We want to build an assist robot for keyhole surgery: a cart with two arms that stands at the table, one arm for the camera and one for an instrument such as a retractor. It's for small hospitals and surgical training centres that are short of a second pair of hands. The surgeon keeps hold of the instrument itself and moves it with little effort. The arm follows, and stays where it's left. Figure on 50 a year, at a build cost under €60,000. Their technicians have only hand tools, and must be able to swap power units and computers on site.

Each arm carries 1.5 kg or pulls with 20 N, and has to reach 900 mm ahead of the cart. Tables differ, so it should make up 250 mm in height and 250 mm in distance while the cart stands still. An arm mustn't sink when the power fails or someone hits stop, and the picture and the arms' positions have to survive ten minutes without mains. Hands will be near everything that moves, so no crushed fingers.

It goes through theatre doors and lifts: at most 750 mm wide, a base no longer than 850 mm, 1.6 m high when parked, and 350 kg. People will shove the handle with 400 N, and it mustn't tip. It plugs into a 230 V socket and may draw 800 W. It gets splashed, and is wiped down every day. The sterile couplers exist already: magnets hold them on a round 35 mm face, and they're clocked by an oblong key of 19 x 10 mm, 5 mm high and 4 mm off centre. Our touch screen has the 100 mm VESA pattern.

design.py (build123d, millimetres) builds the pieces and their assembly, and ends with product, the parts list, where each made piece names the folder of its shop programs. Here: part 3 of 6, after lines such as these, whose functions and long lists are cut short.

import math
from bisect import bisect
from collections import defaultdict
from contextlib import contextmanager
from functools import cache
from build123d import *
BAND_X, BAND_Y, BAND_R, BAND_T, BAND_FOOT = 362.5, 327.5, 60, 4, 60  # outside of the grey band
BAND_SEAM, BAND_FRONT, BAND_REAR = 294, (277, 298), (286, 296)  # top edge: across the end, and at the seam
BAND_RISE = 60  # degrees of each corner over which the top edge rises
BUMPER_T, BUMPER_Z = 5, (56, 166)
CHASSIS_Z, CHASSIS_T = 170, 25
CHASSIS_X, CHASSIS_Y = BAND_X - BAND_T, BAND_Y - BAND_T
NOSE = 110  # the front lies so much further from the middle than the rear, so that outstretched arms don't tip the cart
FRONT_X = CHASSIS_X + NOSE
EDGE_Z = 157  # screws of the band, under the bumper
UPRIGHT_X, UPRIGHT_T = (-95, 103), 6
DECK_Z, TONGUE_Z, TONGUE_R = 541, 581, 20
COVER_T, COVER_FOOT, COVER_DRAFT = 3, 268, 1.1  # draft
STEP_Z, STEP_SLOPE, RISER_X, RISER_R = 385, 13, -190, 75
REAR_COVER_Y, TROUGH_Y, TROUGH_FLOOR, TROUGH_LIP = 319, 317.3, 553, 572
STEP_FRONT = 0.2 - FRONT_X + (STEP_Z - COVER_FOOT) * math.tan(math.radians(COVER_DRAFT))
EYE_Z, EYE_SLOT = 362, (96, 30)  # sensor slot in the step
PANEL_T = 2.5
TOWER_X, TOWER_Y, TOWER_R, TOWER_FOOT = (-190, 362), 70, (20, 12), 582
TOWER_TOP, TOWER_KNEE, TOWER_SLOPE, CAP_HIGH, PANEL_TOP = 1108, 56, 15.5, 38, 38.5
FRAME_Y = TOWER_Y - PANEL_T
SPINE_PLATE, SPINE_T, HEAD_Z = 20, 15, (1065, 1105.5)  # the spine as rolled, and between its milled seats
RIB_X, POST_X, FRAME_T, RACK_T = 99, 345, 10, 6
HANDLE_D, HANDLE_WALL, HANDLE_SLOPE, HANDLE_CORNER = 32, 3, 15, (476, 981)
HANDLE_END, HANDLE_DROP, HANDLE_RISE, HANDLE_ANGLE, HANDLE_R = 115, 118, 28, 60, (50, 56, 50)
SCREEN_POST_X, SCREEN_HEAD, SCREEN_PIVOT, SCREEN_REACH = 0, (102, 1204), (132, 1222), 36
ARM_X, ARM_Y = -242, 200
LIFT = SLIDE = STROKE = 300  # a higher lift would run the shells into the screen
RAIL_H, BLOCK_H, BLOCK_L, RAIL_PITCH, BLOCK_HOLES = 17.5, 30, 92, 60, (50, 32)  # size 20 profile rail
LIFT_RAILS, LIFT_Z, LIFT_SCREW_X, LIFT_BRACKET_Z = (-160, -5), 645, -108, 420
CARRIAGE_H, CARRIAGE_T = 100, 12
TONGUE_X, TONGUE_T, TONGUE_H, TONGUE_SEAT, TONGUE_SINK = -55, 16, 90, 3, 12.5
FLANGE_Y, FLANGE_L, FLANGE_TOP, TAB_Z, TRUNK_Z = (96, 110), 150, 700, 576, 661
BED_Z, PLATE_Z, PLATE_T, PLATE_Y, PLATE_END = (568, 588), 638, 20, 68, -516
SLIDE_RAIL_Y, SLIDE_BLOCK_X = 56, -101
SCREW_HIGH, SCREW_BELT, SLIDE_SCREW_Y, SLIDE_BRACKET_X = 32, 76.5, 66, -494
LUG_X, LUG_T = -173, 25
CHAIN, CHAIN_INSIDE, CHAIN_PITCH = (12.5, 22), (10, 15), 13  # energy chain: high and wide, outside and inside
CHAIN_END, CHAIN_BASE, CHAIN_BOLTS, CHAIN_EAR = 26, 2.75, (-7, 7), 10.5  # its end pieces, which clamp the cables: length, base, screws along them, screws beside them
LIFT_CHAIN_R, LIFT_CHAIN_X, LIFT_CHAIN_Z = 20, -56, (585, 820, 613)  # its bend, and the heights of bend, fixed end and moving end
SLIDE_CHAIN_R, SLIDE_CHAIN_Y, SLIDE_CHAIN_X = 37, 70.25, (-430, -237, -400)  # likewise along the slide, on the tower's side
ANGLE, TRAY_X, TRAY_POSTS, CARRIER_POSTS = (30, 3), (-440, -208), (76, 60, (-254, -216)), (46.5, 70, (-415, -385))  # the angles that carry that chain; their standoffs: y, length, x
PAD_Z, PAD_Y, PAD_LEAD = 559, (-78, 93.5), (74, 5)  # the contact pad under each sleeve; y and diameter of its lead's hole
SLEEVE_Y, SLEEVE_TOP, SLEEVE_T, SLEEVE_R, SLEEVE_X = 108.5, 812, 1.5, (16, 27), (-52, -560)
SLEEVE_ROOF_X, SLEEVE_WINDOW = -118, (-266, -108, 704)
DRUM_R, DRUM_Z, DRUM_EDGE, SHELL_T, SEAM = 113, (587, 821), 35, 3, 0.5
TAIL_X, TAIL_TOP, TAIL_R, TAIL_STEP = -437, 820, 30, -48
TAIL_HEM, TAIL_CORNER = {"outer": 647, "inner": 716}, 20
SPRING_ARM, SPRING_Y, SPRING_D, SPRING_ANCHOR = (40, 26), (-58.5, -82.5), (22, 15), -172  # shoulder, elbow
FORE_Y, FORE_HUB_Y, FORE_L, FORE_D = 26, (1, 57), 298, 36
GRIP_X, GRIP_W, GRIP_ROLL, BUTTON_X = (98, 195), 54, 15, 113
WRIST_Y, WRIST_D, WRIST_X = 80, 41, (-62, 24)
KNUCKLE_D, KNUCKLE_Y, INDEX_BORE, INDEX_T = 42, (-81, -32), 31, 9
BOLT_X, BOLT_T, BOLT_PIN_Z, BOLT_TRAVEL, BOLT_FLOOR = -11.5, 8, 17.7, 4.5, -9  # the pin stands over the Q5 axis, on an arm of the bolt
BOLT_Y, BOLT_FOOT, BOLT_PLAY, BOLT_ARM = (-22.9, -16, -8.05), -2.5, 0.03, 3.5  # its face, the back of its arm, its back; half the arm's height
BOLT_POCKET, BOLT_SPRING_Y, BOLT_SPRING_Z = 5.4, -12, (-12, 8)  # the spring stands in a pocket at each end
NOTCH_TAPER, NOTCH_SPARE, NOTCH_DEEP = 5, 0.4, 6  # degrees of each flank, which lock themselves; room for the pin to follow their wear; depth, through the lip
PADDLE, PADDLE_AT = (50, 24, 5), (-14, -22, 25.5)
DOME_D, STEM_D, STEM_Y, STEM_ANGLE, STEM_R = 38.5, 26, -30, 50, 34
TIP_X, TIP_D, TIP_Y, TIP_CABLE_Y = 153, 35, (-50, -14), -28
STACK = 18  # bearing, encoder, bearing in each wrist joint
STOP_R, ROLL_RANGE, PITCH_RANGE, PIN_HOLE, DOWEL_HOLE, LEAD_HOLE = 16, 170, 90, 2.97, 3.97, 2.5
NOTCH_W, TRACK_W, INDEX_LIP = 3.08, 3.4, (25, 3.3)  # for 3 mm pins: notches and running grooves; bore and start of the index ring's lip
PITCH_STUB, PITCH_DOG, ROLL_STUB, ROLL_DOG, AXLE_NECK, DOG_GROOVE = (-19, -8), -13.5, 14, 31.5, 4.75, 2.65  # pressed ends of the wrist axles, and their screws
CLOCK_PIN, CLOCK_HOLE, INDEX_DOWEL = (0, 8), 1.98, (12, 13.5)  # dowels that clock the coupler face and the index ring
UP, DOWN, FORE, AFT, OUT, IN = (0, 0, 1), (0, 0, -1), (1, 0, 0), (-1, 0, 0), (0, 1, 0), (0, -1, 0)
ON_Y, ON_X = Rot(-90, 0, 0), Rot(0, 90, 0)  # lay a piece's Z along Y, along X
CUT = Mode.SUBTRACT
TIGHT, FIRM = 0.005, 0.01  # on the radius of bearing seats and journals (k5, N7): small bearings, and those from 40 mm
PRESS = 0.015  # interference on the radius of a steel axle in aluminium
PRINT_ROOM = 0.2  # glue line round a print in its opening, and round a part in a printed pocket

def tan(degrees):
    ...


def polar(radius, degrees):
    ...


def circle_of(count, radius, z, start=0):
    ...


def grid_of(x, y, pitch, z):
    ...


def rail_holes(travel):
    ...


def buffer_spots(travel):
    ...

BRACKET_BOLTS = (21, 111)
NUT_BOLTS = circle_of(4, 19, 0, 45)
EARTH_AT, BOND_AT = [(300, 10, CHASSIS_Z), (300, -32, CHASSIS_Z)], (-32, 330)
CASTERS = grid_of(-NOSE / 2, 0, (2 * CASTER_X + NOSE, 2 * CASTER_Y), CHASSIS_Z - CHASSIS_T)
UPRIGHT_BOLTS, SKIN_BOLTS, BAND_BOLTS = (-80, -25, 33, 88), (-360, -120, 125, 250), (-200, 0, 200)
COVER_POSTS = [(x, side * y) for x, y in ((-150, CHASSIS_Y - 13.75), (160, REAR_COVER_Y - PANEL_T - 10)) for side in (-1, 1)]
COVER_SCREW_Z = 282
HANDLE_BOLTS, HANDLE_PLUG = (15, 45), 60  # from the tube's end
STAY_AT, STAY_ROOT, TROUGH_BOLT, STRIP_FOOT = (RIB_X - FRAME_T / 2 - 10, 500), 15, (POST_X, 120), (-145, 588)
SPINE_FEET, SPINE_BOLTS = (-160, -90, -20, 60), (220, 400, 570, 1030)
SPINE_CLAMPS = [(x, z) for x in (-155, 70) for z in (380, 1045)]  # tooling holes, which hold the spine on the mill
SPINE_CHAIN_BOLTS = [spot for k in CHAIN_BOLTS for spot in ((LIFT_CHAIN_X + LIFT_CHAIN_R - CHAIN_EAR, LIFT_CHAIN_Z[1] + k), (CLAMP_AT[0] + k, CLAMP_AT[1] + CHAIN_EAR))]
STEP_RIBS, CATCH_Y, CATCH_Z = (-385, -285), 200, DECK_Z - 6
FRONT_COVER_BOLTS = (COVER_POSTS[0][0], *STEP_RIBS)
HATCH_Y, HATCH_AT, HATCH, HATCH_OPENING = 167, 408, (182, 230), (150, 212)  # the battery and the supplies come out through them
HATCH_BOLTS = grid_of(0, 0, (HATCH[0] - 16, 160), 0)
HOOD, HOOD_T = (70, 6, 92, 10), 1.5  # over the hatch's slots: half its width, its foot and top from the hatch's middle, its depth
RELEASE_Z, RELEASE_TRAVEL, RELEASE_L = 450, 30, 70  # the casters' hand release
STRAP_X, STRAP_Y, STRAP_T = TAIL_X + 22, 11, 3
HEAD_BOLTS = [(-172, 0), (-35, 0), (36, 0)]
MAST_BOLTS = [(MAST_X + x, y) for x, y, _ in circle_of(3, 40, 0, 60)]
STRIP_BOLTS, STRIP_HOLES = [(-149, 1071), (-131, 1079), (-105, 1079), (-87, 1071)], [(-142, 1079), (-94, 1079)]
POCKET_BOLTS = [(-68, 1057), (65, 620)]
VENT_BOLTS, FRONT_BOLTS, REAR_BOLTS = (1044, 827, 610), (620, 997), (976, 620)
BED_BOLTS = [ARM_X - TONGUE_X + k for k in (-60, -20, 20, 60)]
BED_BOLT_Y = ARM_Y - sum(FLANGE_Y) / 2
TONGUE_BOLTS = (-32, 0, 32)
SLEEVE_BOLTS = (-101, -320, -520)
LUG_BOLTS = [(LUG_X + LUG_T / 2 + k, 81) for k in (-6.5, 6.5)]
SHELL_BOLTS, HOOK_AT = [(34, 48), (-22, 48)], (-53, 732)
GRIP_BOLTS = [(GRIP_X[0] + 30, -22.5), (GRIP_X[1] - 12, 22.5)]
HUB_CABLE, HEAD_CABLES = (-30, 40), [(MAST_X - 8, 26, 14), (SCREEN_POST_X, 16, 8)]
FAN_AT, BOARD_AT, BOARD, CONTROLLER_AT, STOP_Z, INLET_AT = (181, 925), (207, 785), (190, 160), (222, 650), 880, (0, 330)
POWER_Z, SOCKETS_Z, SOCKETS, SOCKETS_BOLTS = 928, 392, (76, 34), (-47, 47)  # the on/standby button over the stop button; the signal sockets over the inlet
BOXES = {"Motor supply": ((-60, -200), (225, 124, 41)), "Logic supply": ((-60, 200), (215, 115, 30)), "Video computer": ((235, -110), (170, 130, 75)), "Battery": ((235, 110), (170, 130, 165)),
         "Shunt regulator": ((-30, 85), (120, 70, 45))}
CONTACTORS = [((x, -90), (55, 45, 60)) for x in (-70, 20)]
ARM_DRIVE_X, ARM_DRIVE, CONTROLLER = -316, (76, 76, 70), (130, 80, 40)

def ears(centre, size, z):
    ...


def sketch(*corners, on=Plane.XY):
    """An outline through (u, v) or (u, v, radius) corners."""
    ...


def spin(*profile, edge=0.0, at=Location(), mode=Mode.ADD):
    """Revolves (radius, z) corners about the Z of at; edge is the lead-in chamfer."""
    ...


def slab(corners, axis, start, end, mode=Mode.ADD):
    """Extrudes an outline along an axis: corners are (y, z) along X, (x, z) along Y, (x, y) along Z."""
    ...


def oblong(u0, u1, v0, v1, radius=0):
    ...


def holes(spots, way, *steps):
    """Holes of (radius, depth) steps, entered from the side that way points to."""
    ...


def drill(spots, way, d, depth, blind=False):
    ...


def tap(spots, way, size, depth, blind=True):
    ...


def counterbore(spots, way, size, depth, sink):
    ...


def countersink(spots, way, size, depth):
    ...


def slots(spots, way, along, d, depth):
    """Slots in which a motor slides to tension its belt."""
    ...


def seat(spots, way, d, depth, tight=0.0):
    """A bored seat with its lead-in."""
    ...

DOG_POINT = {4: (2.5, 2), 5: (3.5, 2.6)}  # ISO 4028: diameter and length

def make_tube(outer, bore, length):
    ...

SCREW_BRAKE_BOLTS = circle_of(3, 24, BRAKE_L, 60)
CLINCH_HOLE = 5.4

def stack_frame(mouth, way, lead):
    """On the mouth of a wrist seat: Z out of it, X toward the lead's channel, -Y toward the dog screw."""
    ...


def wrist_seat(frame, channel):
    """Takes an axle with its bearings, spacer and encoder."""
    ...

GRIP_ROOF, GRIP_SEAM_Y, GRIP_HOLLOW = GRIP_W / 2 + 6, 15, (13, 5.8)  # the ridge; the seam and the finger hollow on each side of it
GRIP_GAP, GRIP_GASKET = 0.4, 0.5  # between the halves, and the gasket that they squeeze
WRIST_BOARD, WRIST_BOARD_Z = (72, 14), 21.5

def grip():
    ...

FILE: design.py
@cache
def make_grip_top():
    whole, (y, r) = grip(), GRIP_HOLLOW
    with BuildPart() as shell:
        add(whole)
        split(bisect_by=Plane.XY)
        for side in (-1, 1):
            spin((0, BUTTON_X + 13), (r, BUTTON_X + 24), (r, GRIP_X[1]), (0, GRIP_X[1]), at=Pos(0, side * y, GRIP_W / 2 + r + 0.2) * ON_X, mode=CUT)
            slab(oblong(side * GRIP_SEAM_Y - 0.5, side * GRIP_SEAM_Y + 0.5, GRIP_W / 2 - 2.2, GRIP_W / 2), "X", *GRIP_X, CUT)
        drill([(x, y, 0) for x, y in GRIP_BOLTS], DOWN, 2.3, 9)
    return shell.part


@cache
def make_grip_bottom():
    whole = grip()
    with BuildPart() as shell:
        add(whole)
        split(bisect_by=Plane.XY.offset(-GRIP_GAP), keep=Keep.BOTTOM)
        holes([(x, y, -GRIP_W / 2) for x, y in GRIP_BOLTS], DOWN, (3, 0), (3, GRIP_W / 2 - 3), (1.6, GRIP_W / 2 - 3), (1.6, GRIP_W / 2))
        for x, y in GRIP_BOLTS:  # no feather edge beside the screws
            slab(oblong(x - 3, x + 3, y, 1.3 * y), "Z", -GRIP_W / 2, -10, CUT)
    return shell.part

@cache
def make_grip_gasket():
    """Seals the seam on one side of the forearm; turned over, it serves the other."""
    (x0, x1), inner, outer = GRIP_X, FORE_D / 2, GRIP_W / 2 - 0.2
    with BuildPart() as gasket:
        slab([(x0 + 0.2, inner + 1.5), (x0 + 31, inner), (x1 - 3.2, inner), (x1 - 3.2, outer, 2), (x0 + 0.2, outer, 5)], "Z", -GRIP_GASKET / 2, GRIP_GASKET / 2)
        drill([(x, abs(y), GRIP_GASKET / 2) for x, y in GRIP_BOLTS], UP, 3, GRIP_GASKET)
    return gasket.part


@cache
def make_grip_button():
    with BuildPart() as button:
        spin((0, -8), (5.5, -8), (5.5, -4), (7.2, -4), (7.2, 0), (9.5, 0), (9.5, 1.5), (6, 2.5), (5.5, 1.8), (5, 3), (0, 3.6))
    return button.part


@cache
def make_wrist_board():
    with BuildPart() as board:
        slab(oblong(-WRIST_BOARD[0] / 2, WRIST_BOARD[0] / 2, -WRIST_BOARD[1] / 2, WRIST_BOARD[1] / 2, 2), "Z", 0, 1.6)
    return board.part


# ======== Wrist ========
def pin_track(radius, middle, reach):
    """Centre line of a groove in which a 3 mm pin swings reach degrees each way, and then meets its end."""
    reach -= math.degrees((TRACK_W - NOTCH_W) / 2 / radius)
    return [polar(radius, middle + reach * k / 100) for k in range(-100, 101)]


RELEASED_PIN = BOLT_PIN_Z - BOLT_TRAVEL
NOTCH_MOUTH = 1.5 + BOLT_TRAVEL * math.sin(math.radians(NOTCH_TAPER))  # half the width of a notch where it meets the track
PITCH_STOP = round(PITCH_RANGE + math.degrees((NOTCH_MOUTH - 1.5) / RELEASED_PIN), 1)
ROLL_TRACK = pin_track(STOP_R, 180, ROLL_RANGE)
INDEX_BLANK = [(INDEX_BORE / 2, 0), (KNUCKLE_D / 2, 0), (KNUCKLE_D / 2, INDEX_T), (INDEX_LIP[0] / 2, INDEX_T), (INDEX_LIP[0] / 2, INDEX_LIP[1]), (INDEX_BORE / 2, INDEX_LIP[1])]


@cache
def make_index_ring():
    """Hardened. The spring wedges the pin in a radial, tapered notch, whose flanks both reach 2.7 past the pin's centre. The released pin runs in a track in the lip, whose ends stop Q5."""
    sine = math.sin(math.radians(NOTCH_TAPER))
    (a, b), (c, d) = ((r + half * sine, half * math.cos(math.radians(NOTCH_TAPER))) for r, half in ((RELEASED_PIN, NOTCH_MOUTH), (BOLT_PIN_Z + NOTCH_SPARE, 1.5 - NOTCH_SPARE * sine)))
    with BuildSketch() as notch:
        with BuildLine():
            Line((a, b), (c, d))
            ThreePointArc((c, d), (BOLT_PIN_Z + NOTCH_SPARE * (1 - sine) + 1.5, 0), (c, -d))
            Line((c, -d), (a, -b))
            ThreePointArc((a, -b), (RELEASED_PIN - NOTCH_MOUTH, 0), (a, b))
        make_face()
    with BuildPart() as ring:
        spin(*INDEX_BLANK)
        with BuildSketch(Plane.XY.offset(INDEX_T)):
            with PolarLocations(0, 2 * PITCH_RANGE // 30 + 1, -90 - PITCH_RANGE, 2 * PITCH_RANGE, endpoint=True):
                add(notch.sketch)
            SlotArc(Edge.make_three_point_arc(*[polar(RELEASED_PIN, -90 + k * (PITCH_RANGE - 2)) for k in (-1, 0, 1)]), 2 * NOTCH_MOUTH)
        extrude(amount=-NOTCH_DEEP, mode=CUT)
        drill([(*INDEX_DOWEL, INDEX_T)], UP, 3.1, INDEX_T)
    return ring.part


def wrist_journal(collar, end=2.6):
    """From the inner end of a wrist axle, over the groove of its snap ring, up to its collar."""
    ring = collar - STACK
    return [(6 + TIGHT, ring - end), (6 + TIGHT, ring - 1.1), (5.75, ring - 1.1), (5.75, ring), (6 + TIGHT, ring), (6 + TIGHT, collar), (7, collar)]


def wrist_axle(collar, start, dog, end):
    """Its stub, from start to end, is pressed into a link; a dog screw lies in the stub's neck."""
    outside = wrist_journal(collar) + [(7, start), (6 + PRESS, start), (6 + PRESS, end)]
    spin((3, outside[0][1]), *outside, (3, end), edge=0.3)
    spin(*oblong(AXLE_NECK, 7, dog - DOG_GROOVE / 2, dog + DOG_GROOVE / 2), mode=CUT)


@cache
def make_wrist_spacer():
    """Keeps the outer rings apart and carries the encoder; a dog screw in its hole holds the joint together."""
    with BuildPart() as spacer:
        spin((10, 0), (11.98, 0), (11.98, 6), (10, 6))
        drill([(0, -12, 3)], IN, DOG_POINT[4][0], 3)
        slab(oblong(8, 13, -1.5, 1.5), "Z", 2, 6, CUT)
    return spacer.part


@cache
def make_pitch_axle():
    with BuildPart() as axle:
        wrist_axle(KNUCKLE_Y[1] + 3, PITCH_STUB[0], PITCH_DOG, PITCH_STUB[1])
    return axle.part


BOLT_ARM_ROOM = oblong(BOLT_X - 2, BOLT_ARM + 2.5, RELEASED_PIN - BOLT_ARM - 1.9, 24, 1.55)


@cache
def make_wrist_housing():
    (x0, x1), rim = WRIST_X, WRIST_D / 2
    with BuildPart() as housing:
        revolve(sketch((x0, 0), (x0, rim, 3), (2, rim, 100), (x1, DOME_D / 2), (x1, 10.5), (x1 - STACK - 2, 10.5), (x1 - STACK - 2, 7.5), (-5, 7.5), (-5, 0)), Axis.X)
        wrist_seat(stack_frame((x1, 0, 0), FORE, OUT), STACK + 2)
        slab(oblong(BOLT_X - BOLT_T / 2, 10, -16, 16), "Y", -rim - 1, -19, CUT)
        slab(oblong(BOLT_X - BOLT_T / 2, BOLT_X + BOLT_T / 2, BOLT_FLOOR, 30, 1.5), "Y", -rim - 1, -8, CUT)
        slab(BOLT_ARM_ROOM, "Y", -rim - 1, BOLT_Y[1] + 0.3, CUT)
        drill([(BOLT_X, BOLT_SPRING_Y, BOLT_FLOOR + 2)], UP, BOLT_POCKET, BOLT_FLOOR + 2 - BOLT_SPRING_Z[0])
        seat([(0, PITCH_STUB[0], 0)], IN, 12, 17)
        tap([(0, PITCH_DOG, -rim)], DOWN, 4, rim - 4, blind=False)
        with BuildSketch(Plane.YZ.offset(x1)):  # the groove that limits Q6
            SlotArc(Edge.make_three_point_arc(*ROLL_TRACK[::100]), TRACK_W)
        extrude(amount=-3, mode=CUT)
    return housing.part


@cache
def make_index_bolt():
    top, (face, arm, back), low, high = PADDLE_AT[2], BOLT_Y, BOLT_PIN_Z - BOLT_ARM, BOLT_PIN_Z + BOLT_ARM
    x0, x1 = (BOLT_X + k * (BOLT_T - BOLT_PLAY) / 2 for k in (-1, 1))
    with BuildPart() as bolt:
        slab([(x0, BOLT_FOOT), (x1, BOLT_FOOT), (x1, low, 1.6), (BOLT_ARM, low, 3), (BOLT_ARM, high, 3), (x1, high, 1.6), (x1, top + 3), (x0, top + 3)], "Y", face, arm)
        slab(oblong(x0, x1, BOLT_FOOT, top - 7), "Y", arm, back)
        drill([(0, face, BOLT_PIN_Z)], IN, PIN_HOLE, arm - face)
        drill([(BOLT_X, BOLT_SPRING_Y, BOLT_FOOT)], DOWN, BOLT_POCKET, BOLT_SPRING_Z[1] - BOLT_FOOT)
    return bolt.part


@cache
def make_paddle():
    with BuildPart() as paddle:
        with BuildSketch():
            SlotOverall(*PADDLE[:2])
        extrude(amount=PADDLE[2])
        fillet(paddle.edges().group_by(Axis.Z)[-1], 1.8)
        x, half = BOLT_X - PADDLE_AT[0], BOLT_T / 2 + PRINT_ROOM
        slab(oblong(x - half, x + half, BOLT_Y[0] - PADDLE_AT[1] - PRINT_ROOM, BOLT_Y[1] - PADDLE_AT[1] + PRINT_ROOM), "Z", 0, 3, CUT)
    return paddle.part


STEM_START, DOME_MARK = WRIST_X[1] + 11, (40, 43, -6, 6)


def stem_tube(d, start=0.0):
    """The bent stem from the dome to the tip's axis."""
    corner = Vector(STEM_START - STEM_Y / tan(STEM_ANGLE), STEM_Y)
    first = Vector(STEM_START, 0) + Vector(polar(start, -STEM_ANGLE))
    with BuildPart() as tube:
        with BuildLine() as path:
            FilletPolyline(first, corner, (TIP_X, STEM_Y), radius=STEM_R)
        with BuildSketch(Plane(origin=first, x_dir=UP, z_dir=corner - first)):
            Circle(d / 2)
        sweep(path=path.line)
    return tube.part


@cache
def stem_skin(stock=0):
    tube, face, (y0, y1), rim = stem_tube(STEM_D, 1), WRIST_X[1] + 0.5 - stock, TIP_Y, TIP_D / 2
    with BuildPart() as skin:
        revolve(sketch((face - stock / 3, 0), (face, DOME_D / 2), (WRIST_X[1] + 26, DOME_D / 2 - 1, 17.5), (WRIST_X[1] + 26.5, 0)), Axis.X)
        add(tube)
        revolve(sketch((TIP_X, y0 - 0.6), (TIP_X + rim, y0, 3), (TIP_X + rim, y1 + stock), (TIP_X, y1 + stock * 1.3)), Axis((TIP_X, 0, 0), OUT))
    return skin.part


@cache
def stem_room():
    tube = stem_tube(16, 8)
    with BuildPart() as core:
        add(tube)
        with Locations((STEM_START + 7.5, -3.5, 0)):
            Sphere(6)
        spin((0, WRIST_X[1] - 4), (4.5, WRIST_X[1] - 4), (4.5, STEM_START + 8), (0, STEM_START + 8), at=ON_X)
        spin((0, TIP_Y[0] + 6), (10, TIP_Y[0] + 6), (10, TIP_Y[1] + 4), (0, TIP_Y[1] + 4), at=Pos(TIP_X, 0, 0) * ON_Y)
    return core.part


@cache
def make_wrist_stem():
    skin, room, face = stem_skin(), stem_room(), WRIST_X[1] + 0.5
    with BuildPart() as stem:
        add(skin)
        add(room, mode=CUT)
        seat([(face, 0, 0)], AFT, 12, ROLL_STUB + 0.5)
        tap([(ROLL_DOG, 0, DOME_D / 2)], UP, 4, DOME_D / 2 - 4, blind=False)
        drill([(face, -STOP_R, 0)], AFT, PIN_HOLE, 5.5, blind=True)
        wrist_seat(stack_frame((TIP_X, TIP_Y[1], 0), OUT, AFT), STACK - 4)
        slab(oblong(*DOME_MARK, 1.49), "Y", 12, 25, CUT)
    return stem.part


@cache
def make_roll_axle():
    face = WRIST_X[1] + 0.5
    with BuildPart() as axle:
        wrist_axle(WRIST_X[1], face, ROLL_DOG, face + ROLL_STUB)
    return axle.part


COUPLER_SHAFT = [(0, -STACK - 7), *wrist_journal(0, 7), (7, 0.5), (12.02, 0.5), (12.02, 3), (0, 3)]


@cache
def make_coupler_shaft():
    """Magnetic stainless: the disposable coupler's magnets pull on its head, and it carries their field to the Hall switch at its foot."""
    with BuildPart() as shaft:
        spin(*COUPLER_SHAFT, edge=0.3)
        tap([(0, 0, 3)], UP, 3, 9)
        drill([(*CLOCK_PIN, 3)], UP, CLOCK_HOLE, 2.5)
    return shaft.part


@cache
def make_coupler_face():
    """The oblong key clocks the disposable coupler."""
    with BuildPart() as face:
        spin((12, 0.5), (TIP_D / 2, 0.5), (TIP_D / 2, 5), (0, 5), (0, 3), (12, 3), edge=0.4)
        with BuildSketch(Plane.XY.offset(5)):
            with Locations((0, 4)):
                SlotOverall(19, 10, rotation=90)
        extrude(amount=5)
        countersink([(0, 0, 10)], UP, 3, 7)
        drill([(0, -14.5, 5)], UP, 2.5, 2, blind=True)
        drill([(*CLOCK_PIN, 3)], DOWN, 2, 4, blind=True)
    return face.part


BALANCE_WIRE, BALANCE_COILS, BALANCE_FREE = (3.2, 2.4), (28, 44), (135, 151)
BOLT_SPRING, BOLT_COILS, BOLT_FREE = (5, 0.7), 14, 25  # 2.1 N/mm: 11 N locked, 20 N released


def balance_spring(k):
    wire, length = BALANCE_WIRE[k], balance_length(k)
    radius = (SPRING_D[k] - wire) / 2
    with BuildPart() as spring:
        with BuildLine(Plane.XZ) as hook:
            Line((-radius, 2 * radius + 1), (-radius, radius))
            ThreePointArc((-radius, radius), (0, 0), (radius, radius))
            Line((radius, radius), (radius, 2 * radius + 1))
        with BuildSketch(Plane(origin=(radius, 0, 2 * radius + 1))):
            Circle(wire / 2 - 0.02)
        sweep(path=hook.line)
        split(bisect_by=Plane.XY)
        mirror(about=Plane.XY.offset(length / 2))
        spin(*[corner[:2] for corner in oblong(radius - wire / 2, radius + wire / 2, 2 * radius, length - 2 * radius)])
    return spring.part


@cache
def make_shoulder_spring():
    return balance_spring(0)


@cache
def make_elbow_spring():
    return balance_spring(1)


@cache
def make_bolt_spring():
    with BuildPart() as spring:
        add(make_tube(BOLT_SPRING[0], BOLT_SPRING[0] - 2 * BOLT_SPRING[1], BOLT_SPRING_Z[1] - BOLT_SPRING_Z[0]))
    return spring.part


# ======== Stages ========
SERVO_BOLTS = [(SCREW_BELT + x, y, z) for x, y, z in circle_of(4, 35, 0, 45)]


@cache
def make_screw_bracket():
    """Fixed bearings of a ball screw, its motor and, on a lift, its brake; all four stages share it, either way up."""
    with BuildPart() as bracket:
        slab(oblong(-29, 119, -SCREW_HIGH, SCREW_HIGH, 3), "Z", -PLATE_T, 0)
        drill([(0, 0, 0)], UP, 24, PLATE_T)
        seat([(0, 0, 0)], UP, 28, 8, TIGHT)
        seat([(0, 0, -PLATE_T)], DOWN, 28, 8, TIGHT)
        for z, way in ((0, UP), (-PLATE_T, DOWN)):
            tap([(x, y, z) for x, y, _ in SCREW_BRAKE_BOLTS], way, 3, 7)
        slots([(SCREW_BELT, 0, 0)], UP, FORE, 50, PLATE_T)
        slots(SERVO_BOLTS, UP, FORE, 5, PLATE_T)
        counterbore([(x, -SCREW_HIGH, -PLATE_T / 2) for x in BRACKET_BOLTS], IN, 6, 2 * SCREW_HIGH, 26)
    return bracket.part


CARRIAGE_Y = SPINE_T / 2 + BLOCK_H
LIFT_CHAIN_Y = (SPINE_PLATE / 2 + CARRIAGE_Y) / 2
LIFT_SCREW_Y, TONGUE_Y = SPINE_T / 2 + SCREW_HIGH, CARRIAGE_Y + CARRIAGE_T - TONGUE_SEAT


def lift_carriage(side):
    """side: 1 on the left, where y is negative."""
    back, face, half = CARRIAGE_Y, CARRIAGE_Y + CARRIAGE_T, CARRIAGE_H / 2
    x0, x1, a, b = LIFT_RAILS[0] - 22, LIFT_RAILS[1] + 22, LIFT_SCREW_X - 24, LIFT_SCREW_X + 24
    outline = [(x0, back), (a, back), (a, LIFT_SCREW_Y - 20), (b, LIFT_SCREW_Y - 20), (b, back), (x1, back), (x1, face), (b, face), (b, LIFT_SCREW_Y + 20), (a, LIFT_SCREW_Y + 20), (a, face), (x0, face)]
    with BuildPart() as carriage:
        slab([(x, -side * y) for x, y in outline], "Z", -half, half)
        slab(oblong(TONGUE_X - TONGUE_T / 2 - 0.02, TONGUE_X + TONGUE_T / 2 + 0.02, -side * (face - TONGUE_SEAT), -side * face), "Z", -half, half, CUT)  # keys the tongue
        seat([(LIFT_SCREW_X, -side * LIFT_SCREW_Y, -half)], DOWN, 28, 42)
        drill([(LIFT_SCREW_X, -side * LIFT_SCREW_Y, half)], UP, 20, CARRIAGE_H)
        tap([(LIFT_SCREW_X + x, -side * LIFT_SCREW_Y + y, -half) for x, y, _ in NUT_BOLTS], DOWN, 5, 12)
        counterbore([(x, -side * face, z) for rail in LIFT_RAILS for x, z, _ in grid_of(rail, 0, BLOCK_HOLES[::-1], 0)], (0, -side, 0), 5, CARRIAGE_T, 5.5)
        tap([(TONGUE_X, -side * face, z) for z in TONGUE_BOLTS], (0, -side, 0), 8, CARRIAGE_T, blind=False)
        drill([(TONGUE_X, -side * face, TRUNK_Z - LIFT_Z)], (0, -side, 0), 12, CARRIAGE_T)
        counterbore([(LIFT_CHAIN_X - LIFT_CHAIN_R, -side * face, LIFT_CHAIN_Z[2] + k - LIFT_Z) for k in CHAIN_BOLTS], (0, -side, 0), 3, CARRIAGE_T, 5)
    return carriage.part


@cache
def make_left_carriage():
    return lift_carriage(1)


@cache
def make_right_carriage():
    return lift_carriage(-1)


@cache
def make_lift_bracket():
    """Its tongue reaches through the tower's slot; the slide's bed hangs under its flange."""
    with BuildPart() as bracket:
        slab(oblong(-FLANGE_L / 2, FLANGE_L / 2, BED_Z[1], FLANGE_TOP), "Y", *FLANGE_Y)
        slab(oblong(-TONGUE_T / 2, TONGUE_T / 2, LIFT_Z - TONGUE_H / 2, LIFT_Z + TONGUE_H / 2), "Y", TONGUE_Y, FLANGE_Y[0])
        counterbore([(0, FLANGE_Y[1], LIFT_Z + z) for z in TONGUE_BOLTS], OUT, 8, FLANGE_Y[1] - TONGUE_Y, TONGUE_SINK)
        drill([(0, FLANGE_Y[1], TRUNK_Z)], OUT, 12, FLANGE_Y[1] - TONGUE_Y)  # the arm's cables
        tap([(x - ARM_X + TONGUE_X, sum(FLANGE_Y) / 2, BED_Z[1]) for x in BED_BOLTS], DOWN, 6, 16)
    return bracket.part


def slide_bed(side):
    """side: 1 where the tower lies at -Y."""
    tab, flat = FLANGE_Y[0] - ARM_Y, SLEEVE_Y - SLEEVE_R[0] - 0.5
    a, b = ARM_X - TONGUE_X + FLANGE_L / 2, ARM_X - TONGUE_X - FLANGE_L / 2
    outline = [(SLEEVE_X[0] - 3, flat, 5), (LUG_X - 10, flat, 10), (b - 20, 25, 20), (SLEEVE_BOLTS[-1] - 15, 20, 10), (SLEEVE_BOLTS[-1] - 15, -20, 10), (b - 40, -25, 20), (b, -flat + 10, 12), (b, tab, 3), (a, tab, 3), (a, -flat + 5, 8.5), (SLEEVE_X[0] - 3, -flat + 5, 5)]
    with BuildPart() as bed:
        slab([(x, side * y, r) for x, y, r in outline], "Z", *BED_Z)
        slab(oblong(b - 20, a + 20, -side * 90, -side * 120), "Z", BED_Z[0], TAB_Z, CUT)
        counterbore([spot for y in (-SLIDE_RAIL_Y, SLIDE_RAIL_Y) for spot in grid_of(SLIDE_BLOCK_X, y, BLOCK_HOLES, BED_Z[0])], DOWN, 5, PLATE_T, 6)
        counterbore([(x, side * y, BED_Z[0]) for x, y in LUG_BOLTS], DOWN, 6, PLATE_T, 7)
        drill([(x, -side * BED_BOLT_Y, BED_Z[0]) for x in BED_BOLTS], DOWN, 6.6, PLATE_T)
        tap([(x, 0, BED_Z[0]) for x in SLEEVE_BOLTS] + [(x, -side * TRAY_POSTS[0], BED_Z[0]) for x in TRAY_POSTS[2]], DOWN, 4, PLATE_T, blind=False)
    return bed.part


@cache
def make_left_bed():
    return slide_bed(1)


@cache
def make_right_bed():
    return slide_bed(-1)


@cache
def make_nut_lug():
    """Stands on the bed beside the base plate and holds the slide's nut over it."""
    y, z, foot = SLIDE_SCREW_Y, PLATE_Z + SCREW_HIGH, LUG_BOLTS[0][1]
    with BuildPart() as lug:
        slab([(foot - 10, BED_Z[1]), (foot + 10, BED_Z[1]), (foot + 10, z + 22, 5), (y - 21, z + 22, 5), (y - 21, z - 24, 5), (foot - 10, z - 24, 6.5)], "X", -LUG_T / 2, LUG_T / 2)
        seat([(-LUG_T / 2, y, z)], AFT, 28, LUG_T)
        tap([(-LUG_T / 2, y + u, z + v) for u, v, _ in NUT_BOLTS], AFT, 5, LUG_T, blind=False)
        tap([(x - LUG_X - LUG_T / 2, foot, BED_Z[1]) for x, _ in LUG_BOLTS], DOWN, 6, 14)
    return lug.part


TRAY_Z, CARRIER_Z = BED_Z[1] + TRAY_POSTS[1], PLATE_Z + CARRIER_POSTS[1]
TRAY_Y, CARRIER_Y = (SLIDE_CHAIN_Y + k * (CHAIN[1] / 2 + CHAIN_BASE) for k in (1, -1))  # the faces that the chain's ends are screwed to
TRAY_L, CARRIER_L = TRAY_X[1] - TRAY_X[0], CARRIER_POSTS[2][1] - CARRIER_POSTS[2][0] + 14
SLIDE_CHAIN_Z = TRAY_Z + ANGLE[1] + CHAIN[0] / 2  # its lower run


def chain_angle(length):
    """Along X, its corner on the axis: the floor lies along Y, the wall along Z."""
    leg, wall = ANGLE
    slab([(0, 0), (leg, 0), (leg, wall), (wall, wall), (wall, leg), (0, leg)], "X", -length / 2, length / 2)


@cache
def make_chain_tray():
    """Stands on the bed and carries the lower run of the slide's chain; drilled at both ends, it serves either side."""
    middle, wall = sum(TRAY_X) / 2, ANGLE[1]
    with BuildPart() as tray:
        chain_angle(TRAY_L)
        for end in (-1, 1):
            countersink([(end * (x - middle), TRAY_Y + wall - TRAY_POSTS[0], wall) for x in TRAY_POSTS[2]], UP, 4, wall)
            drill([(end * (SLIDE_CHAIN_X[1] + k - middle), 0, SLIDE_CHAIN_Z - TRAY_Z) for k in CHAIN_BOLTS], IN, 3.4, wall)
    return tray.part


@cache
def make_chain_carrier():
    """Stands on the base plate and draws the upper run along."""
    with BuildPart() as carrier:
        chain_angle(CARRIER_L)
        drill([(x - SLIDE_CHAIN_X[2], CARRIER_Y - CARRIER_POSTS[0], 0) for x in CARRIER_POSTS[2]], DOWN, 4.5, ANGLE[1])
        drill([(k, 0, SLIDE_CHAIN_Z + 2 * SLIDE_CHAIN_R - CARRIER_Z) for k in CHAIN_BOLTS], IN, 3.4, ANGLE[1])
    return carrier.part


PAD_X = sum(SLEEVE_X) / 2


@cache
def make_contact_pad():
    """Covers a sleeve's underside out to the trough's lip, and stops the lift when it comes down on a hand; +Y is outward."""
    half, top = PAD_X - SLEEVE_X[1], BED_Z[0] - SLEEVE_T
    with BuildPart() as pad:
        slab([(PAD_Y[0], PAD_Z, 3), (PAD_Y[1], PAD_Z, 5), (PAD_Y[1] + 8, PAD_Z + 9.5), (PAD_Y[1] + 6, TROUGH_LIP), (PAD_Y[0], TROUGH_LIP)], "X", -half, half)
        slab(sleeve_section(0), "X", -half, half, CUT)
        slab(oblong(-5, 5, top - 3, top), "X", -half, half, CUT)  # over the sleeve's screws
        spin((0, top), (PAD_LEAD[1] / 2 - 0.1, top), (PAD_LEAD[1] / 2 - 0.1, top + 5), (0, top + 5), edge=0.4, at=Pos(0, -PAD_LEAD[0], 0))  # the sleeve of its lead
    return pad.part


def sleeve_section(inset):
    y, low, high = SLEEVE_Y - inset, BED_Z[0] - SLEEVE_T + inset, SLEEVE_TOP - inset
    return [(-y, low, SLEEVE_R[0] - inset), (y, low, SLEEVE_R[0] - inset), (y, high, SLEEVE_R[1] - inset), (-y, high, SLEEVE_R[1] - inset)]


def stage_sleeve(side):
    with BuildPart() as sleeve:
        slab(sleeve_section(0), "X", SLEEVE_X[1], SLEEVE_X[0])
        slab(sleeve_section(SLEEVE_T), "X", SLEEVE_X[1], SLEEVE_X[0], CUT)
        slab(oblong(-120, 120, SLEEVE_TOP - SLEEVE_R[1] - 6, 900), "X", SLEEVE_ROOF_X, 0, CUT)
        slab(oblong(-side * 120, -side * (SLEEVE_Y - SLEEVE_R[0] - 6), 500, SLEEVE_WINDOW[2]), "X", *SLEEVE_WINDOW[:2], CUT)  # for the lift bracket
        slab(oblong(-0.1, 0.1, 800, 900), "X", SLEEVE_X[1], 0, CUT)  # the seam
        drill([(x, 0, BED_Z[0]) for x in SLEEVE_BOLTS], UP, 4.5, SLEEVE_T)
        drill([(PAD_X, -side * PAD_LEAD[0], BED_Z[0])], UP, PAD_LEAD[1], SLEEVE_T)
    return sleeve.part


@cache
def make_left_sleeve():
    return stage_sleeve(1)


@cache
def make_right_sleeve():
    return stage_sleeve(-1)


@cache
def make_sleeve_end():
    with BuildPart() as end:
        slab(sleeve_section(0), "X", SLEEVE_X[1] - SLEEVE_T, SLEEVE_X[1])
    return end.part


# ======== Drum shells: halves formed along Y ========
def shell_floor(y):
    return DRUM_Z[0] + abs(y) * tan(COVER_DRAFT)


@cache
def drum_skin(wall, side):
    """The half on +Y (side 1) or -Y, with its neck and tail running on past the trim."""
    r, top, end = DRUM_R - wall, DRUM_Z[1] + 12, TAIL_X - 12
    with BuildPart() as roof:
        slab([(-5, TAIL_TOP - wall + 5 * tan(COVER_DRAFT)), (r, TAIL_TOP - wall - r * tan(COVER_DRAFT), TAIL_R - wall), (r, 700), (r + 5, 700), (r + 5, 900), (-5, 900)], "X", end - 20, 0)
        spin((0, 600), (r - 0.3, 600), (r - 0.3, 950), (0, 950), mode=CUT)
    with BuildPart() as skin:
        with BuildSketch(Plane.XY.offset(DRUM_Z[0] - 10)):
            Circle(r)
            Rectangle(-end + 10, 2 * r, align=(Align.MAX, Align.CENTER))
        extrude(amount=top - DRUM_Z[0] + 20)
        slab([(-130, 500), (130, 500), (130, shell_floor(130) + wall), (-130, DRUM_Z[0] + wall - 130 * tan(COVER_DRAFT))], "X", end - 20, 130, CUT)
        fillet([e for e in skin.faces().sort_by(Axis.Z)[0].edges() if e.center().X > end], DRUM_EDGE - wall)
        add(roof.part, mode=CUT)
        slab([(end - 5, 0), (130, 0), (130, 130), (end, 130)], "Z", 500, 900, Mode.INTERSECT)
        slab([(0, 500), (130, 500), (130, top - 4), (0, top)], "X", end - 20, 130, Mode.INTERSECT)
        if side < 0:
            mirror(about=Plane.XZ, mode=Mode.REPLACE)
    return skin.part


STRAP_SCREW_Z, STRAP_Z = TAIL_TOP - (STRAP_Y - 4) * tan(COVER_DRAFT), TAIL_TOP - SHELL_T - (STRAP_Y + 7) * tan(COVER_DRAFT)


def shell_scrap(hem):
    z = TAIL_HEM[hem]
    return [(TAIL_STEP, 570), (TAIL_STEP, z, 11), (TAIL_X, z, TAIL_CORNER), (TAIL_X, z + 2 * TAIL_CORNER, 11), (TAIL_X - 40, z + 2 * TAIL_CORNER), (TAIL_X - 40, 570)]


def drum_shell(side, hem):
    outside, inside = drum_skin(0, side), drum_skin(SHELL_T, side)
    with BuildPart() as shell:
        add(outside)
        add(inside, mode=CUT)
        slab(oblong(TAIL_X, 130, side * SEAM / 2, side * 130), "Z", 500, DRUM_Z[1], Mode.INTERSECT)
        slab(shell_scrap(hem), "Y", -130, 130, CUT)
        drill([(x, side * y, DRUM_Z[0]) for x, y in SHELL_BOLTS], DOWN, 4.5, 8)
        countersink([(STRAP_X, side * STRAP_Y, STRAP_SCREW_Z)], UP, 3, 4)
    return shell.part


@cache
def make_seam_strap():
    """Ties the tails of two shells together."""
    with BuildPart() as strap:
        slab(oblong(-8, 8, -STRAP_Y - 7, STRAP_Y + 7, 3), "Z", -STRAP_T, 0)
        tap([(0, y, 0) for y in (-STRAP_Y, STRAP_Y)], UP, 3, STRAP_T, blind=False)
    return strap.part


@cache
def make_left_outer_shell():
    return drum_shell(1, "outer")


@cache
def make_left_inner_shell():
    return drum_shell(-1, "inner")


@cache
def make_right_outer_shell():
    return drum_shell(-1, "outer")


@cache
def make_right_inner_shell():
    return drum_shell(1, "inner")


@cache
def make_drape_hook():
    with BuildPart() as hook:
        slab(oblong(-8, 8, -7, 7, 2), "Z", 0, 11)
        chamfer(hook.edges().group_by(Axis.Z)[-1], 1)
        slab(oblong(-9, -3, -8, 8), "Z", 0, 6, CUT)
    return hook.part


# ======== Frame of the cart ========
@cache
def make_chassis():
    (a, b), x, y, r = (UPRIGHT_X[0] - 1, UPRIGHT_X[1] + 1), CHASSIS_X, CHASSIS_Y, BAND_R - BAND_T + 1
    notch = y - UPRIGHT_T
    with BuildPart() as chassis:
        slab([(-FRONT_X, -y, r), (a, -y), (a, -notch), (b, -notch), (b, -y), (x, -y, r), (x, y, r), (b, y), (b, notch), (a, notch), (a, y), (-FRONT_X, y, r)], "Z", CHASSIS_Z - CHASSIS_T, CHASSIS_Z)
        tap(CASTERS, DOWN, 12, CHASSIS_T, blind=False)
        tap(EARTH_AT, UP, 5, 10)
        drill([(x, y, CHASSIS_Z) for x, y in COVER_POSTS], UP, 6.6, CHASSIS_T)
        drill([(x, 0, CHASSIS_Z) for x in SPINE_FEET], UP, 11, CHASSIS_T)
        tap([ear for centre, size in [*BOXES.values(), *CONTACTORS] for ear in ears(centre, size, CHASSIS_Z)], UP, 4, 10)
        for side in (-1, 1):
            tap([(u, side * notch, EDGE_Z) for u in UPRIGHT_BOLTS], (0, side, 0), 5, 16)
            tap([(u, side * y, EDGE_Z) for u in SKIN_BOLTS], (0, side, 0), 4, 10)
            tap([(x if side > 0 else -FRONT_X, v, EDGE_Z) for v in BAND_BOLTS], (side, 0, 0), 4, 10)
    return chassis.part


def roof(x, below=0):
    """Height of the tower's top at x."""
    return TOWER_TOP - below - max(x - TOWER_KNEE, 0) * tan(TOWER_SLOPE)


CAP_END = TOWER_X[1] - TOWER_R[1]  # round the rear corners the cap's edge runs level
CAP_FOOT = roof(CAP_END, CAP_HIGH)


# A groove for each lift rail, whose front wall is the rail's datum, and a seat for the drive
SPINE_SEATS = [oblong(x - 10, x + 12, LIFT_Z - BLOCK_L / 2 - run, LIFT_Z + LIFT + BLOCK_L / 2 + run, 6) for x, run in zip(LIFT_RAILS, (6, 20))] + [oblong(LIFT_SCREW_X - 35, LIFT_SCREW_X + 125, LIFT_BRACKET_Z - 26, LIFT_BRACKET_Z + 124, 8)]

@cache
def make_spine():
    """Bolted in, not welded, so that its milled seats stay true."""
    front, rear, half = TOWER_X[0] + PANEL_T, RIB_X - FRAME_T / 2, SPINE_PLATE / 2
    with BuildPart() as spine:
        slab([(front + 8, CHASSIS_Z), (rear, CHASSIS_Z), (rear, HEAD_Z[0]), (front, HEAD_Z[0]), (front, TOWER_FOOT + 10), (front + 8, TOWER_FOOT + 2)], "Y", -half, half)
        for window in ((-130, 45, 220, 360), (-130, -35, 640, 800), (-130, -35, 840, 1000), (22, 62, 660, 1000)):
            slab(oblong(*window, 15), "Y", -half, half, CUT)
        for side in (-1, 1):
            for outline in SPINE_SEATS:
                slab(outline, "Y", *sorted((side * SPINE_T / 2, side * half)), CUT)
            drill([(x, side * half, z) for x, z in (*POCKET_BOLTS, STRIP_FOOT)], (0, side, 0), 10, half - SPINE_T / 2)
            tap([(x, side * half, z) for x, z in SPINE_CHAIN_BOLTS], (0, side, 0), 3, 7)
        through = {5: [(x, LIFT_Z + z) for x in LIFT_RAILS for z in rail_holes(LIFT)] + [(LIFT_RAILS[1], LIFT_Z + z) for z in buffer_spots(LIFT)],
                   6: [(LIFT_SCREW_X + x, LIFT_BRACKET_Z - PLATE_T / 2) for x in BRACKET_BOLTS], 4: [*POCKET_BOLTS, STRIP_FOOT]}
        for size, spots in through.items():
            tap([(x, SPINE_T / 2, z) for x, z in spots], OUT, size, SPINE_T, blind=False)
        drill([(x, half, z) for x, z in SPINE_CLAMPS], OUT, 6.6, SPINE_PLATE)
        tap([(x, y, HEAD_Z[0]) for x, y in HEAD_BOLTS], UP, 8, 16)
        tap([(x, 0, CHASSIS_Z) for x in SPINE_FEET], DOWN, 10, 23)
        tap([(rear, 0, z) for z in SPINE_BOLTS], FORE, 8, 18)
        tap([(front, 0, z) for z in FRONT_BOLTS], AFT, 3, 9)
    return spine.part


@cache
def make_tower_rib():
    with BuildPart() as rib:
        slab([(-150, CHASSIS_Z), (150, CHASSIS_Z), (150, 200, 20), (FRAME_Y, 520, 40), (FRAME_Y, HEAD_Z[0]), (-FRAME_Y, HEAD_Z[0]), (-FRAME_Y, 520, 40), (-150, 200, 20)], "X", RIB_X - FRAME_T / 2, RIB_X + FRAME_T / 2)
        for side in (-1, 1):
            for z0, z1 in ((250, 480), (660, 790), (870, 1010)):
                slab(oblong(side * 20, side * 52, z0, z1, 12), "X", RIB_X - FRAME_T, RIB_X + FRAME_T, CUT)
            tap([(RIB_X, side * FRAME_Y, z) for z in VENT_BOLTS], (0, side, 0), 4, 10)
        drill([(RIB_X + FRAME_T / 2, 0, z) for z in SPINE_BOLTS], FORE, 9, FRAME_T)
    return rib.part


def step_rib(x):
    """Carries the front cover's step, which invites a foot, and takes its front screws."""
    wide, top = COVER_POSTS[0][1], STEP_Z + (x - FRAME_T / 2 - STEP_FRONT) * tan(STEP_SLOPE) - COVER_T + 0.2
    half = [(10 - wide, CHASSIS_Z), (10 - wide, COVER_SCREW_Z + 12), (316, 378, 10), (240, top, 60)]
    with BuildPart() as rib:
        slab(half + [(-u, *rest) for u, *rest in half[::-1]], "X", x - FRAME_T / 2, x + FRAME_T / 2)
        for side in (-1, 1):
            slab(oblong(side * 12, side * 290, CHASSIS_Z - 30, 365, 20), "X", x - FRAME_T, x + FRAME_T, CUT)
            tap([(x, side * (10 - wide), COVER_SCREW_Z)], (0, side, 0), 4, 10)
    return rib.part


@cache
def make_step_rib():
    return step_rib(STEP_RIBS[0])


@cache
def make_inner_step_rib():
    return step_rib(STEP_RIBS[1])


@cache
def make_rear_post():
    """Its two wings carry the troughs."""
    y, top = TROUGH_BOLT[1], TROUGH_FLOOR - PANEL_T
    half = [(FRAME_Y, CHASSIS_Z), (FRAME_Y, 490, 10), (y + 12, 520, 6), (y + 12, top), (y - 12, top), (y - 18, DECK_Z - 3, 3), (FRAME_Y, DECK_Z - 3), (FRAME_Y, 1000)]
    with BuildPart() as post:
        slab(half + [(-u, *rest) for u, *rest in half[::-1]], "X", POST_X - FRAME_T / 2, POST_X + FRAME_T / 2)
        tap([(POST_X, side * y, top) for side in (-1, 1)], UP, 4, 10)
        for z0, z1 in ((230, 560), (STOP_Z - 60, STOP_Z + 70)):
            slab(oblong(-45, 45, z0, z1, 15), "X", POST_X - FRAME_T, POST_X + FRAME_T, CUT)
        for side in (-1, 1):
            tap([(POST_X, side * FRAME_Y, z) for z in REAR_BOLTS], (0, side, 0), 4, 10)
    return post.part


FAN_BOLTS = [grid_of(*FAN_AT, (71.5, 71.5), 0)[k][:2] for k in (0, 3)]
# Connectors of the safety board, from its middle
PLUGS = {"48 V": (-56, -73), "48 V good": (-23, -73), "24 V": (-3, -73), "shunt": (-80, 24), "stop": (45, 55), "fan": (35, 72), "screen edge": (-76, 60), "controller": (87, 38), "handle": (87, -17),
         "contactor 0": (87, -51), "contactor 1": (87, -34), **{name: (-81, 16 * k - 57) for k, name in enumerate(("lift 0", "lift 1", "arm 0", "arm 1"))}, **{f"caster {k}": (30 + 14.5 * k, -73) for k in range(4)}}
BOARD_BOLTS = [(x, y, 0) for y, right in ((-75, 90), (8, 90), (75, 70)) for x in (-90, 15, right)]


@cache
def make_rack_plate():
    """Ties the rib to the rear post, and carries the fan, the safety board and the controller."""
    x0, x1, half = RIB_X + FRAME_T / 2, POST_X - FRAME_T / 2, RACK_T / 2
    with BuildPart() as plate:
        slab([(x0, 600), (x1, 600), (x1, STOP_Z - 70), (x1 - 55, STOP_Z - 70, 10), (x1 - 55, STOP_Z + 75, 10), (x1, STOP_Z + 75), (x1, 995), (x0, 995)], "Y", -half, half)
        drill([(FAN_AT[0], half, FAN_AT[1])], OUT, 76, RACK_T)
        tap([(x, half, z) for x, z in FAN_BOLTS + [ear[:2] for ear in ears(CONTROLLER_AT, CONTROLLER, 0)]], OUT, 4, RACK_T, blind=False)
        tap([(BOARD_AT[0] + x, half, BOARD_AT[1] + z) for x, z, _ in BOARD_BOLTS], OUT, 3, RACK_T, blind=False)
    return plate.part


@cache
def make_safety_board():
    with BuildPart() as board:
        slab(oblong(-BOARD[0] / 2, BOARD[0] / 2, -BOARD[1] / 2, BOARD[1] / 2, 2), "Z", 0, 1.6)
        drill(BOARD_BOLTS, DOWN, 3.2, 1.6)
    return board.part


@cache
def make_tower_head():
    """Carries the mast and the screen."""
    with BuildPart() as head:
        for inset, top in ((0, HEAD_Z[1] - 3), (2.5, HEAD_Z[1])):  # the step clears the cap's edge
            slab(oblong(TOWER_X[0] + 5 + inset, TOWER_KNEE - 6 - inset, inset - FRAME_Y, FRAME_Y - inset, TOWER_R[0] - inset), "Z", HEAD_Z[0], top)
        counterbore([(x, y, HEAD_Z[1]) for x, y in HEAD_BOLTS], UP, 8, HEAD_Z[1] - HEAD_Z[0], 14)
        for x, y, d in HEAD_CABLES:
            drill([(x, y, HEAD_Z[1])], UP, d, HEAD_Z[1] - HEAD_Z[0])
        tap([(x, y, HEAD_Z[1]) for x, y in MAST_BOLTS], UP, 6, 16)
        tap([(SCREEN_POST_X, 0, HEAD_Z[1])], UP, 10, 22)
        for side in (-1, 1):
            tap([(x, side * FRAME_Y, z) for x, z in STRIP_BOLTS], (0, side, 0), 3, 9)
    return head.part


@cache
def make_upright_stay():
    """Braces an upright from the rib against a push on the handle."""
    length = CHASSIS_Y - UPRIGHT_T - STAY_ROOT
    with BuildPart() as stay:
        slab(oblong(-10, 10, -10, 10), "Z", 0, length)
        tap([(0, 0, length)], UP, 5, 16)
    return stay.part


@cache
def make_cover_post():
    with BuildPart() as post:
        slab(oblong(-10, 10, -10, 10), "Z", 0, 125)
        tap([(0, 0, 0)], DOWN, 6, 18)
        tap([(0, 10, COVER_SCREW_Z - CHASSIS_Z)], OUT, 4, 20, blind=False)
    return post.part


# ======== Outside of the cart ========
HANDLE_PLANE = Pos(HANDLE_CORNER[0], 0, HANDLE_CORNER[1]) * Rot(0, -HANDLE_SLOPE, 0)  # X along the side arms
HANDLE_SPOTS = [tuple((HANDLE_PLANE * Pos(x - HANDLE_END, 0, 0)).position)[::2] for x in HANDLE_BOLTS]
UPRIGHT_SPOTS = [STAY_AT, *[(x, EDGE_Z) for x in UPRIGHT_BOLTS]]
SIDE_ARM = [(UPRIGHT_X[1], 837, 32), (406, 920, 6), (408, 944, 14), (452, 954, 6), (452, 992, 22), (UPRIGHT_X[0], 846, 66)]


@cache
def make_upright():
    """Backs the side plate and carries the handle; its screws lie under the side plate."""
    with BuildPart() as upright:
        slab([(UPRIGHT_X[0], CHASSIS_Z - CHASSIS_T), (UPRIGHT_X[1], CHASSIS_Z - CHASSIS_T), *SIDE_ARM], "Y", -UPRIGHT_T / 2, UPRIGHT_T / 2)
        for side in (-1, 1):  # countersunk from both faces, so that it serves either side
            countersink([(x, side * UPRIGHT_T / 2, z) for x, z in HANDLE_SPOTS + UPRIGHT_SPOTS], (0, side, 0), 5, UPRIGHT_T)
    return upright.part


def side_plate(side):
    edge = BAND_SEAM - 0.2
    with BuildPart() as plate:
        slab([(-edge - NOSE, BAND_FOOT), (edge, BAND_FOOT), (edge, BAND_REAR[1]), (UPRIGHT_X[1], 342, 34), *SIDE_ARM, (UPRIGHT_X[0], 350, 34), (-edge - NOSE, BAND_FRONT[1])], "Y", -BAND_T / 2, BAND_T / 2)
        countersink([(x, -side * BAND_T / 2, EDGE_Z) for x in SKIN_BOLTS], (0, -side, 0), 4, BAND_T)
    return plate.part


@cache
def make_left_side_plate():
    return side_plate(1)


@cache
def make_right_side_plate():
    return side_plate(-1)


def u_shape(back, half, radius, ends, wall, z0, z1):
    """A sheet with two rolled corners: its back at x = back, its ends at x = ends."""
    way = math.copysign(1, back - ends)
    for inset, mode in ((0, Mode.ADD), (wall, CUT)):
        x, y = back - way * inset, half - inset
        slab([(ends, -y), (x, -y, radius - inset), (x, y, radius - inset), (ends, y)], "Z", z0, z1, mode)


def end_band(heights):
    low, high = heights
    with BuildPart() as band:
        u_shape(BAND_X, BAND_Y, BAND_R, BAND_SEAM, BAND_T, BAND_FOOT, high)
        for side in (-1, 1):  # the top edge climbs round each corner
            cuts = []
            for k in range(7):
                way = Vector(polar(1, side * (90 - BAND_RISE * (1 - k / 6))))
                centre = Vector(BAND_X - BAND_R, side * (BAND_Y - BAND_R), low + (high - low) * k / 6)
                cuts.append(Wire.make_polygon([centre + way * r + Vector(0, 0, z) for r, z in ((BAND_R - 8, 0), (BAND_R + 4, 0), (BAND_R + 4, 40), (BAND_R - 8, 40))]))
            add(Solid.make_loft(cuts, ruled=True), mode=CUT)
        x, y = polar(BAND_R + 20, 90 - BAND_RISE)
        slab([(BAND_X - BAND_R, BAND_R - BAND_Y), (BAND_X - BAND_R + x, BAND_R - BAND_Y - y), (BAND_X - BAND_R + x, BAND_Y - BAND_R + y), (BAND_X - BAND_R, BAND_Y - BAND_R)], "Z", low, high + 1, CUT)
        countersink([(BAND_X, y, EDGE_Z) for y in BAND_BOLTS], FORE, 4, BAND_T)
    return band.part


@cache
def make_front_band():
    return end_band(BAND_FRONT)


@cache
def make_rear_band():
    return end_band(BAND_REAR)


@cache
def make_bumper():
    with BuildPart() as bumper:
        for out, mode in ((BUMPER_T, Mode.ADD), (0, CUT)):
            slab(oblong(-BAND_X - NOSE - out, BAND_X + out, -BAND_Y - out, BAND_Y + out, BAND_R + out), "Z", *BUMPER_Z, mode)
        slab(oblong(300, 400, -0.25, 0.25), "Z", *BUMPER_Z, CUT)  # its ends meet at the rear
    return bumper.part


ROUND = [1, math.sqrt(0.5), 1]  # weights of a quarter ellipse


@cache
def step_skin(wall):
    """The front cover's form: level sections under the step's profile, running on past the trim."""
    lean, nose, hollow, front = tan(COVER_DRAFT), 10 - wall, 34 + wall, STEP_FRONT
    knee = STEP_Z + (RISER_X - front) * tan(STEP_SLOPE)
    profile = sketch((-FRONT_X + 0.2 - 20 * lean + wall, COVER_FOOT - 20), (front + wall, STEP_Z - 0.77 * wall, nose), (RISER_X - (DECK_Z - knee) * lean + wall, knee - 0.77 * wall, hollow),
                     (RISER_X + (TONGUE_Z + 12 - DECK_Z) * lean + wall, TONGUE_Z + 12), (0, TONGUE_Z + 12), (0, COVER_FOOT - 20))
    lofts = []
    for k, edge in enumerate(sorted((e for e in profile.edges() if max(v.X for v in e.vertices()) < -1), key=lambda e: e.center().Y)):
        sections = []
        for j, point in enumerate(sorted((edge.position_at(t / 6) for t in (range(7) if k % 2 else (0, 6))), key=lambda p: p.Y)):
            x, z, flat = point.X, point.Y, (0, j / 6, 1, 1 - j / 6, 0)[k] ** 2
            half = CHASSIS_Y - 0.2 - (z - COVER_FOOT) * lean - wall
            radius, back = BAND_R - BAND_T + (RISER_R - BAND_R + BAND_T) * (0, 0, j, 1, 1)[k] - wall, UPRIGHT_X[0] + 14 - z * lean
            left, right = ([(x + radius - 1.55 * wall * flat, side * half, z), (x, side * half, z), (x, side * (half - radius - 2.2 * wall * flat), z)] for side in (-1, 1))
            ends = Wire.make_polygon([right[0], (back, half, z), (back, -half, z), left[0]], close=False)
            sections.append(Wire([Edge.make_bezier(*left, weights=ROUND), Edge.make_line(left[2], right[2]), Edge.make_bezier(*right[::-1], weights=ROUND), *ends.edges()]))
        lofts.append(Solid.make_loft(sections, ruled=not k % 2))
    return lofts[0].fuse(*lofts[1:])


def tongue_scrap(side):
    y = TOWER_Y + 0.5
    return [(side * y, TONGUE_Z + 25), (side * y, DECK_Z, TONGUE_R), (side * 345, DECK_Z), (side * 345, TONGUE_Z + 25)]


def eye_outline(grow=0):
    return oblong(-EYE_SLOT[0] / 2 - grow, EYE_SLOT[0] / 2 + grow, EYE_Z - EYE_SLOT[1] / 2 - grow, EYE_Z + EYE_SLOT[1] / 2 + grow, 13 + grow)


@cache
def make_front_cover():
    outside, inside = step_skin(0), step_skin(COVER_T)
    with BuildPart() as cover:
        add(outside)
        add(inside, mode=CUT)
        slab(oblong(-500, UPRIGHT_X[0] - 1, -400, 400), "Z", COVER_FOOT, TONGUE_Z, Mode.INTERSECT)
        for side in (-1, 1):
            slab(tongue_scrap(side), "X", -250, 0, CUT)
            countersink([(x, side * (CHASSIS_Y - 0.3), COVER_SCREW_Z) for x in FRONT_COVER_BOLTS], (0, side, 0), 4, 5)
        slab(eye_outline(), "X", -370 - NOSE, -350 - NOSE, CUT)
    return cover.part


EYE_X = -FRONT_X + 0.5 + (EYE_Z - COVER_FOOT) * tan(COVER_DRAFT)


def camera_pocket(length, middle=0):
    u, v = length / 2 + PRINT_ROOM, 10 + PRINT_ROOM
    return oblong(-u, u, middle - v, middle + v, v - 1)


@cache
def make_sensor_bezel():
    pocket = camera_pocket(80, EYE_Z)
    with BuildPart() as bezel:
        slab(eye_outline(-PRINT_ROOM), "X", EYE_X, EYE_X + 26)
        loft([sketch(*eye_outline(-1.5), on=Plane.YZ.offset(EYE_X)), sketch(*pocket, on=Plane.YZ.offset(EYE_X + 8))], mode=CUT)
        slab(pocket, "X", EYE_X + 8, EYE_X + 24, CUT)
        drill([(EYE_X + 26, 0, EYE_Z)], FORE, 10, 3)
    return bezel.part


@cache
def make_rear_cover():
    with BuildPart() as cover:
        u_shape(CHASSIS_X, REAR_COVER_Y, BAND_R - BAND_T, UPRIGHT_X[1] + 1, PANEL_T, CHASSIS_Z, DECK_Z)
        slab(oblong(INLET_AT[0] - 13.75, INLET_AT[0] + 13.75, INLET_AT[1] - 23.75, INLET_AT[1] + 23.75), "X", 340, 370, CUT)  # IEC 60320 C14 inlet
        drill([(COVER_POSTS[-1][0], REAR_COVER_Y, COVER_SCREW_Z)], OUT, 4.5, 2 * REAR_COVER_Y)
        drill([(CHASSIS_X, *BOND_AT)], FORE, 4.5, PANEL_T)  # earth screw
        drill([(CHASSIS_X, 0, RELEASE_Z)], FORE, 22.3, PANEL_T)
        slab(oblong(-SOCKETS[0] / 2, SOCKETS[0] / 2, SOCKETS_Z - SOCKETS[1] / 2, SOCKETS_Z + SOCKETS[1] / 2, 3), "X", 340, 370, CUT)
        drill([(CHASSIS_X, y, SOCKETS_Z) for y in SOCKETS_BOLTS], FORE, CLINCH_HOLE, PANEL_T)
        wide, high = (size / 2 for size in HATCH_OPENING)
        for y in (-HATCH_Y, HATCH_Y):
            slab(oblong(y - wide, y + wide, HATCH_AT - high, HATCH_AT + high, 8), "X", 340, 370, CUT)
            drill([(CHASSIS_X, y + u, HATCH_AT + v) for u, v, _ in HATCH_BOLTS], FORE, CLINCH_HOLE, PANEL_T)
    return cover.part


@cache
def make_hatch():
    """Its slots let air into the base."""
    with BuildPart() as hatch:
        slab(oblong(-HATCH[0] / 2, HATCH[0] / 2, -HATCH[1] / 2, HATCH[1] / 2, 8), "Z", 0, PANEL_T)
        with BuildSketch():
            with Locations((0, 50)), GridLocations(12, 1, 10, 1):
                SlotOverall(70, 4, rotation=90)
        extrude(amount=PANEL_T, mode=CUT)
        drill(HATCH_BOLTS, DOWN, 4.5, PANEL_T)
    return hatch.part


@cache
def make_hatch_hood():
    """Welded to the hatch and open below; it sheds what runs down from the trough past the slots."""
    wide, low, high, deep = HOOD
    room, slant = deep - HOOD_T, high - HOOD_T * math.sqrt(2)
    with BuildPart() as hood:
        slab([(low, 0), (high, 0), (high - deep, deep), (low, deep)], "X", -wide, wide)
        slab([(low - 1, -1), (slant + 1, -1), (slant - room, room), (low - 1, room)], "X", HOOD_T - wide, wide - HOOD_T, CUT)
    return hood.part


@cache
def make_trough_catch():
    """A ledge inside the front cover's top edge."""
    wall = RISER_X + COVER_T
    with BuildPart() as catch:
        slab([(wall - (DECK_Z - CATCH_Z + 20) * tan(COVER_DRAFT), CATCH_Z - 20), (wall + 2, CATCH_Z - 20), (wall + 2, CATCH_Z), (wall + 10, CATCH_Z), (wall + 10, DECK_Z - 1), (wall - tan(COVER_DRAFT), DECK_Z - 1)], "Y", -20, 20)
    return catch.part
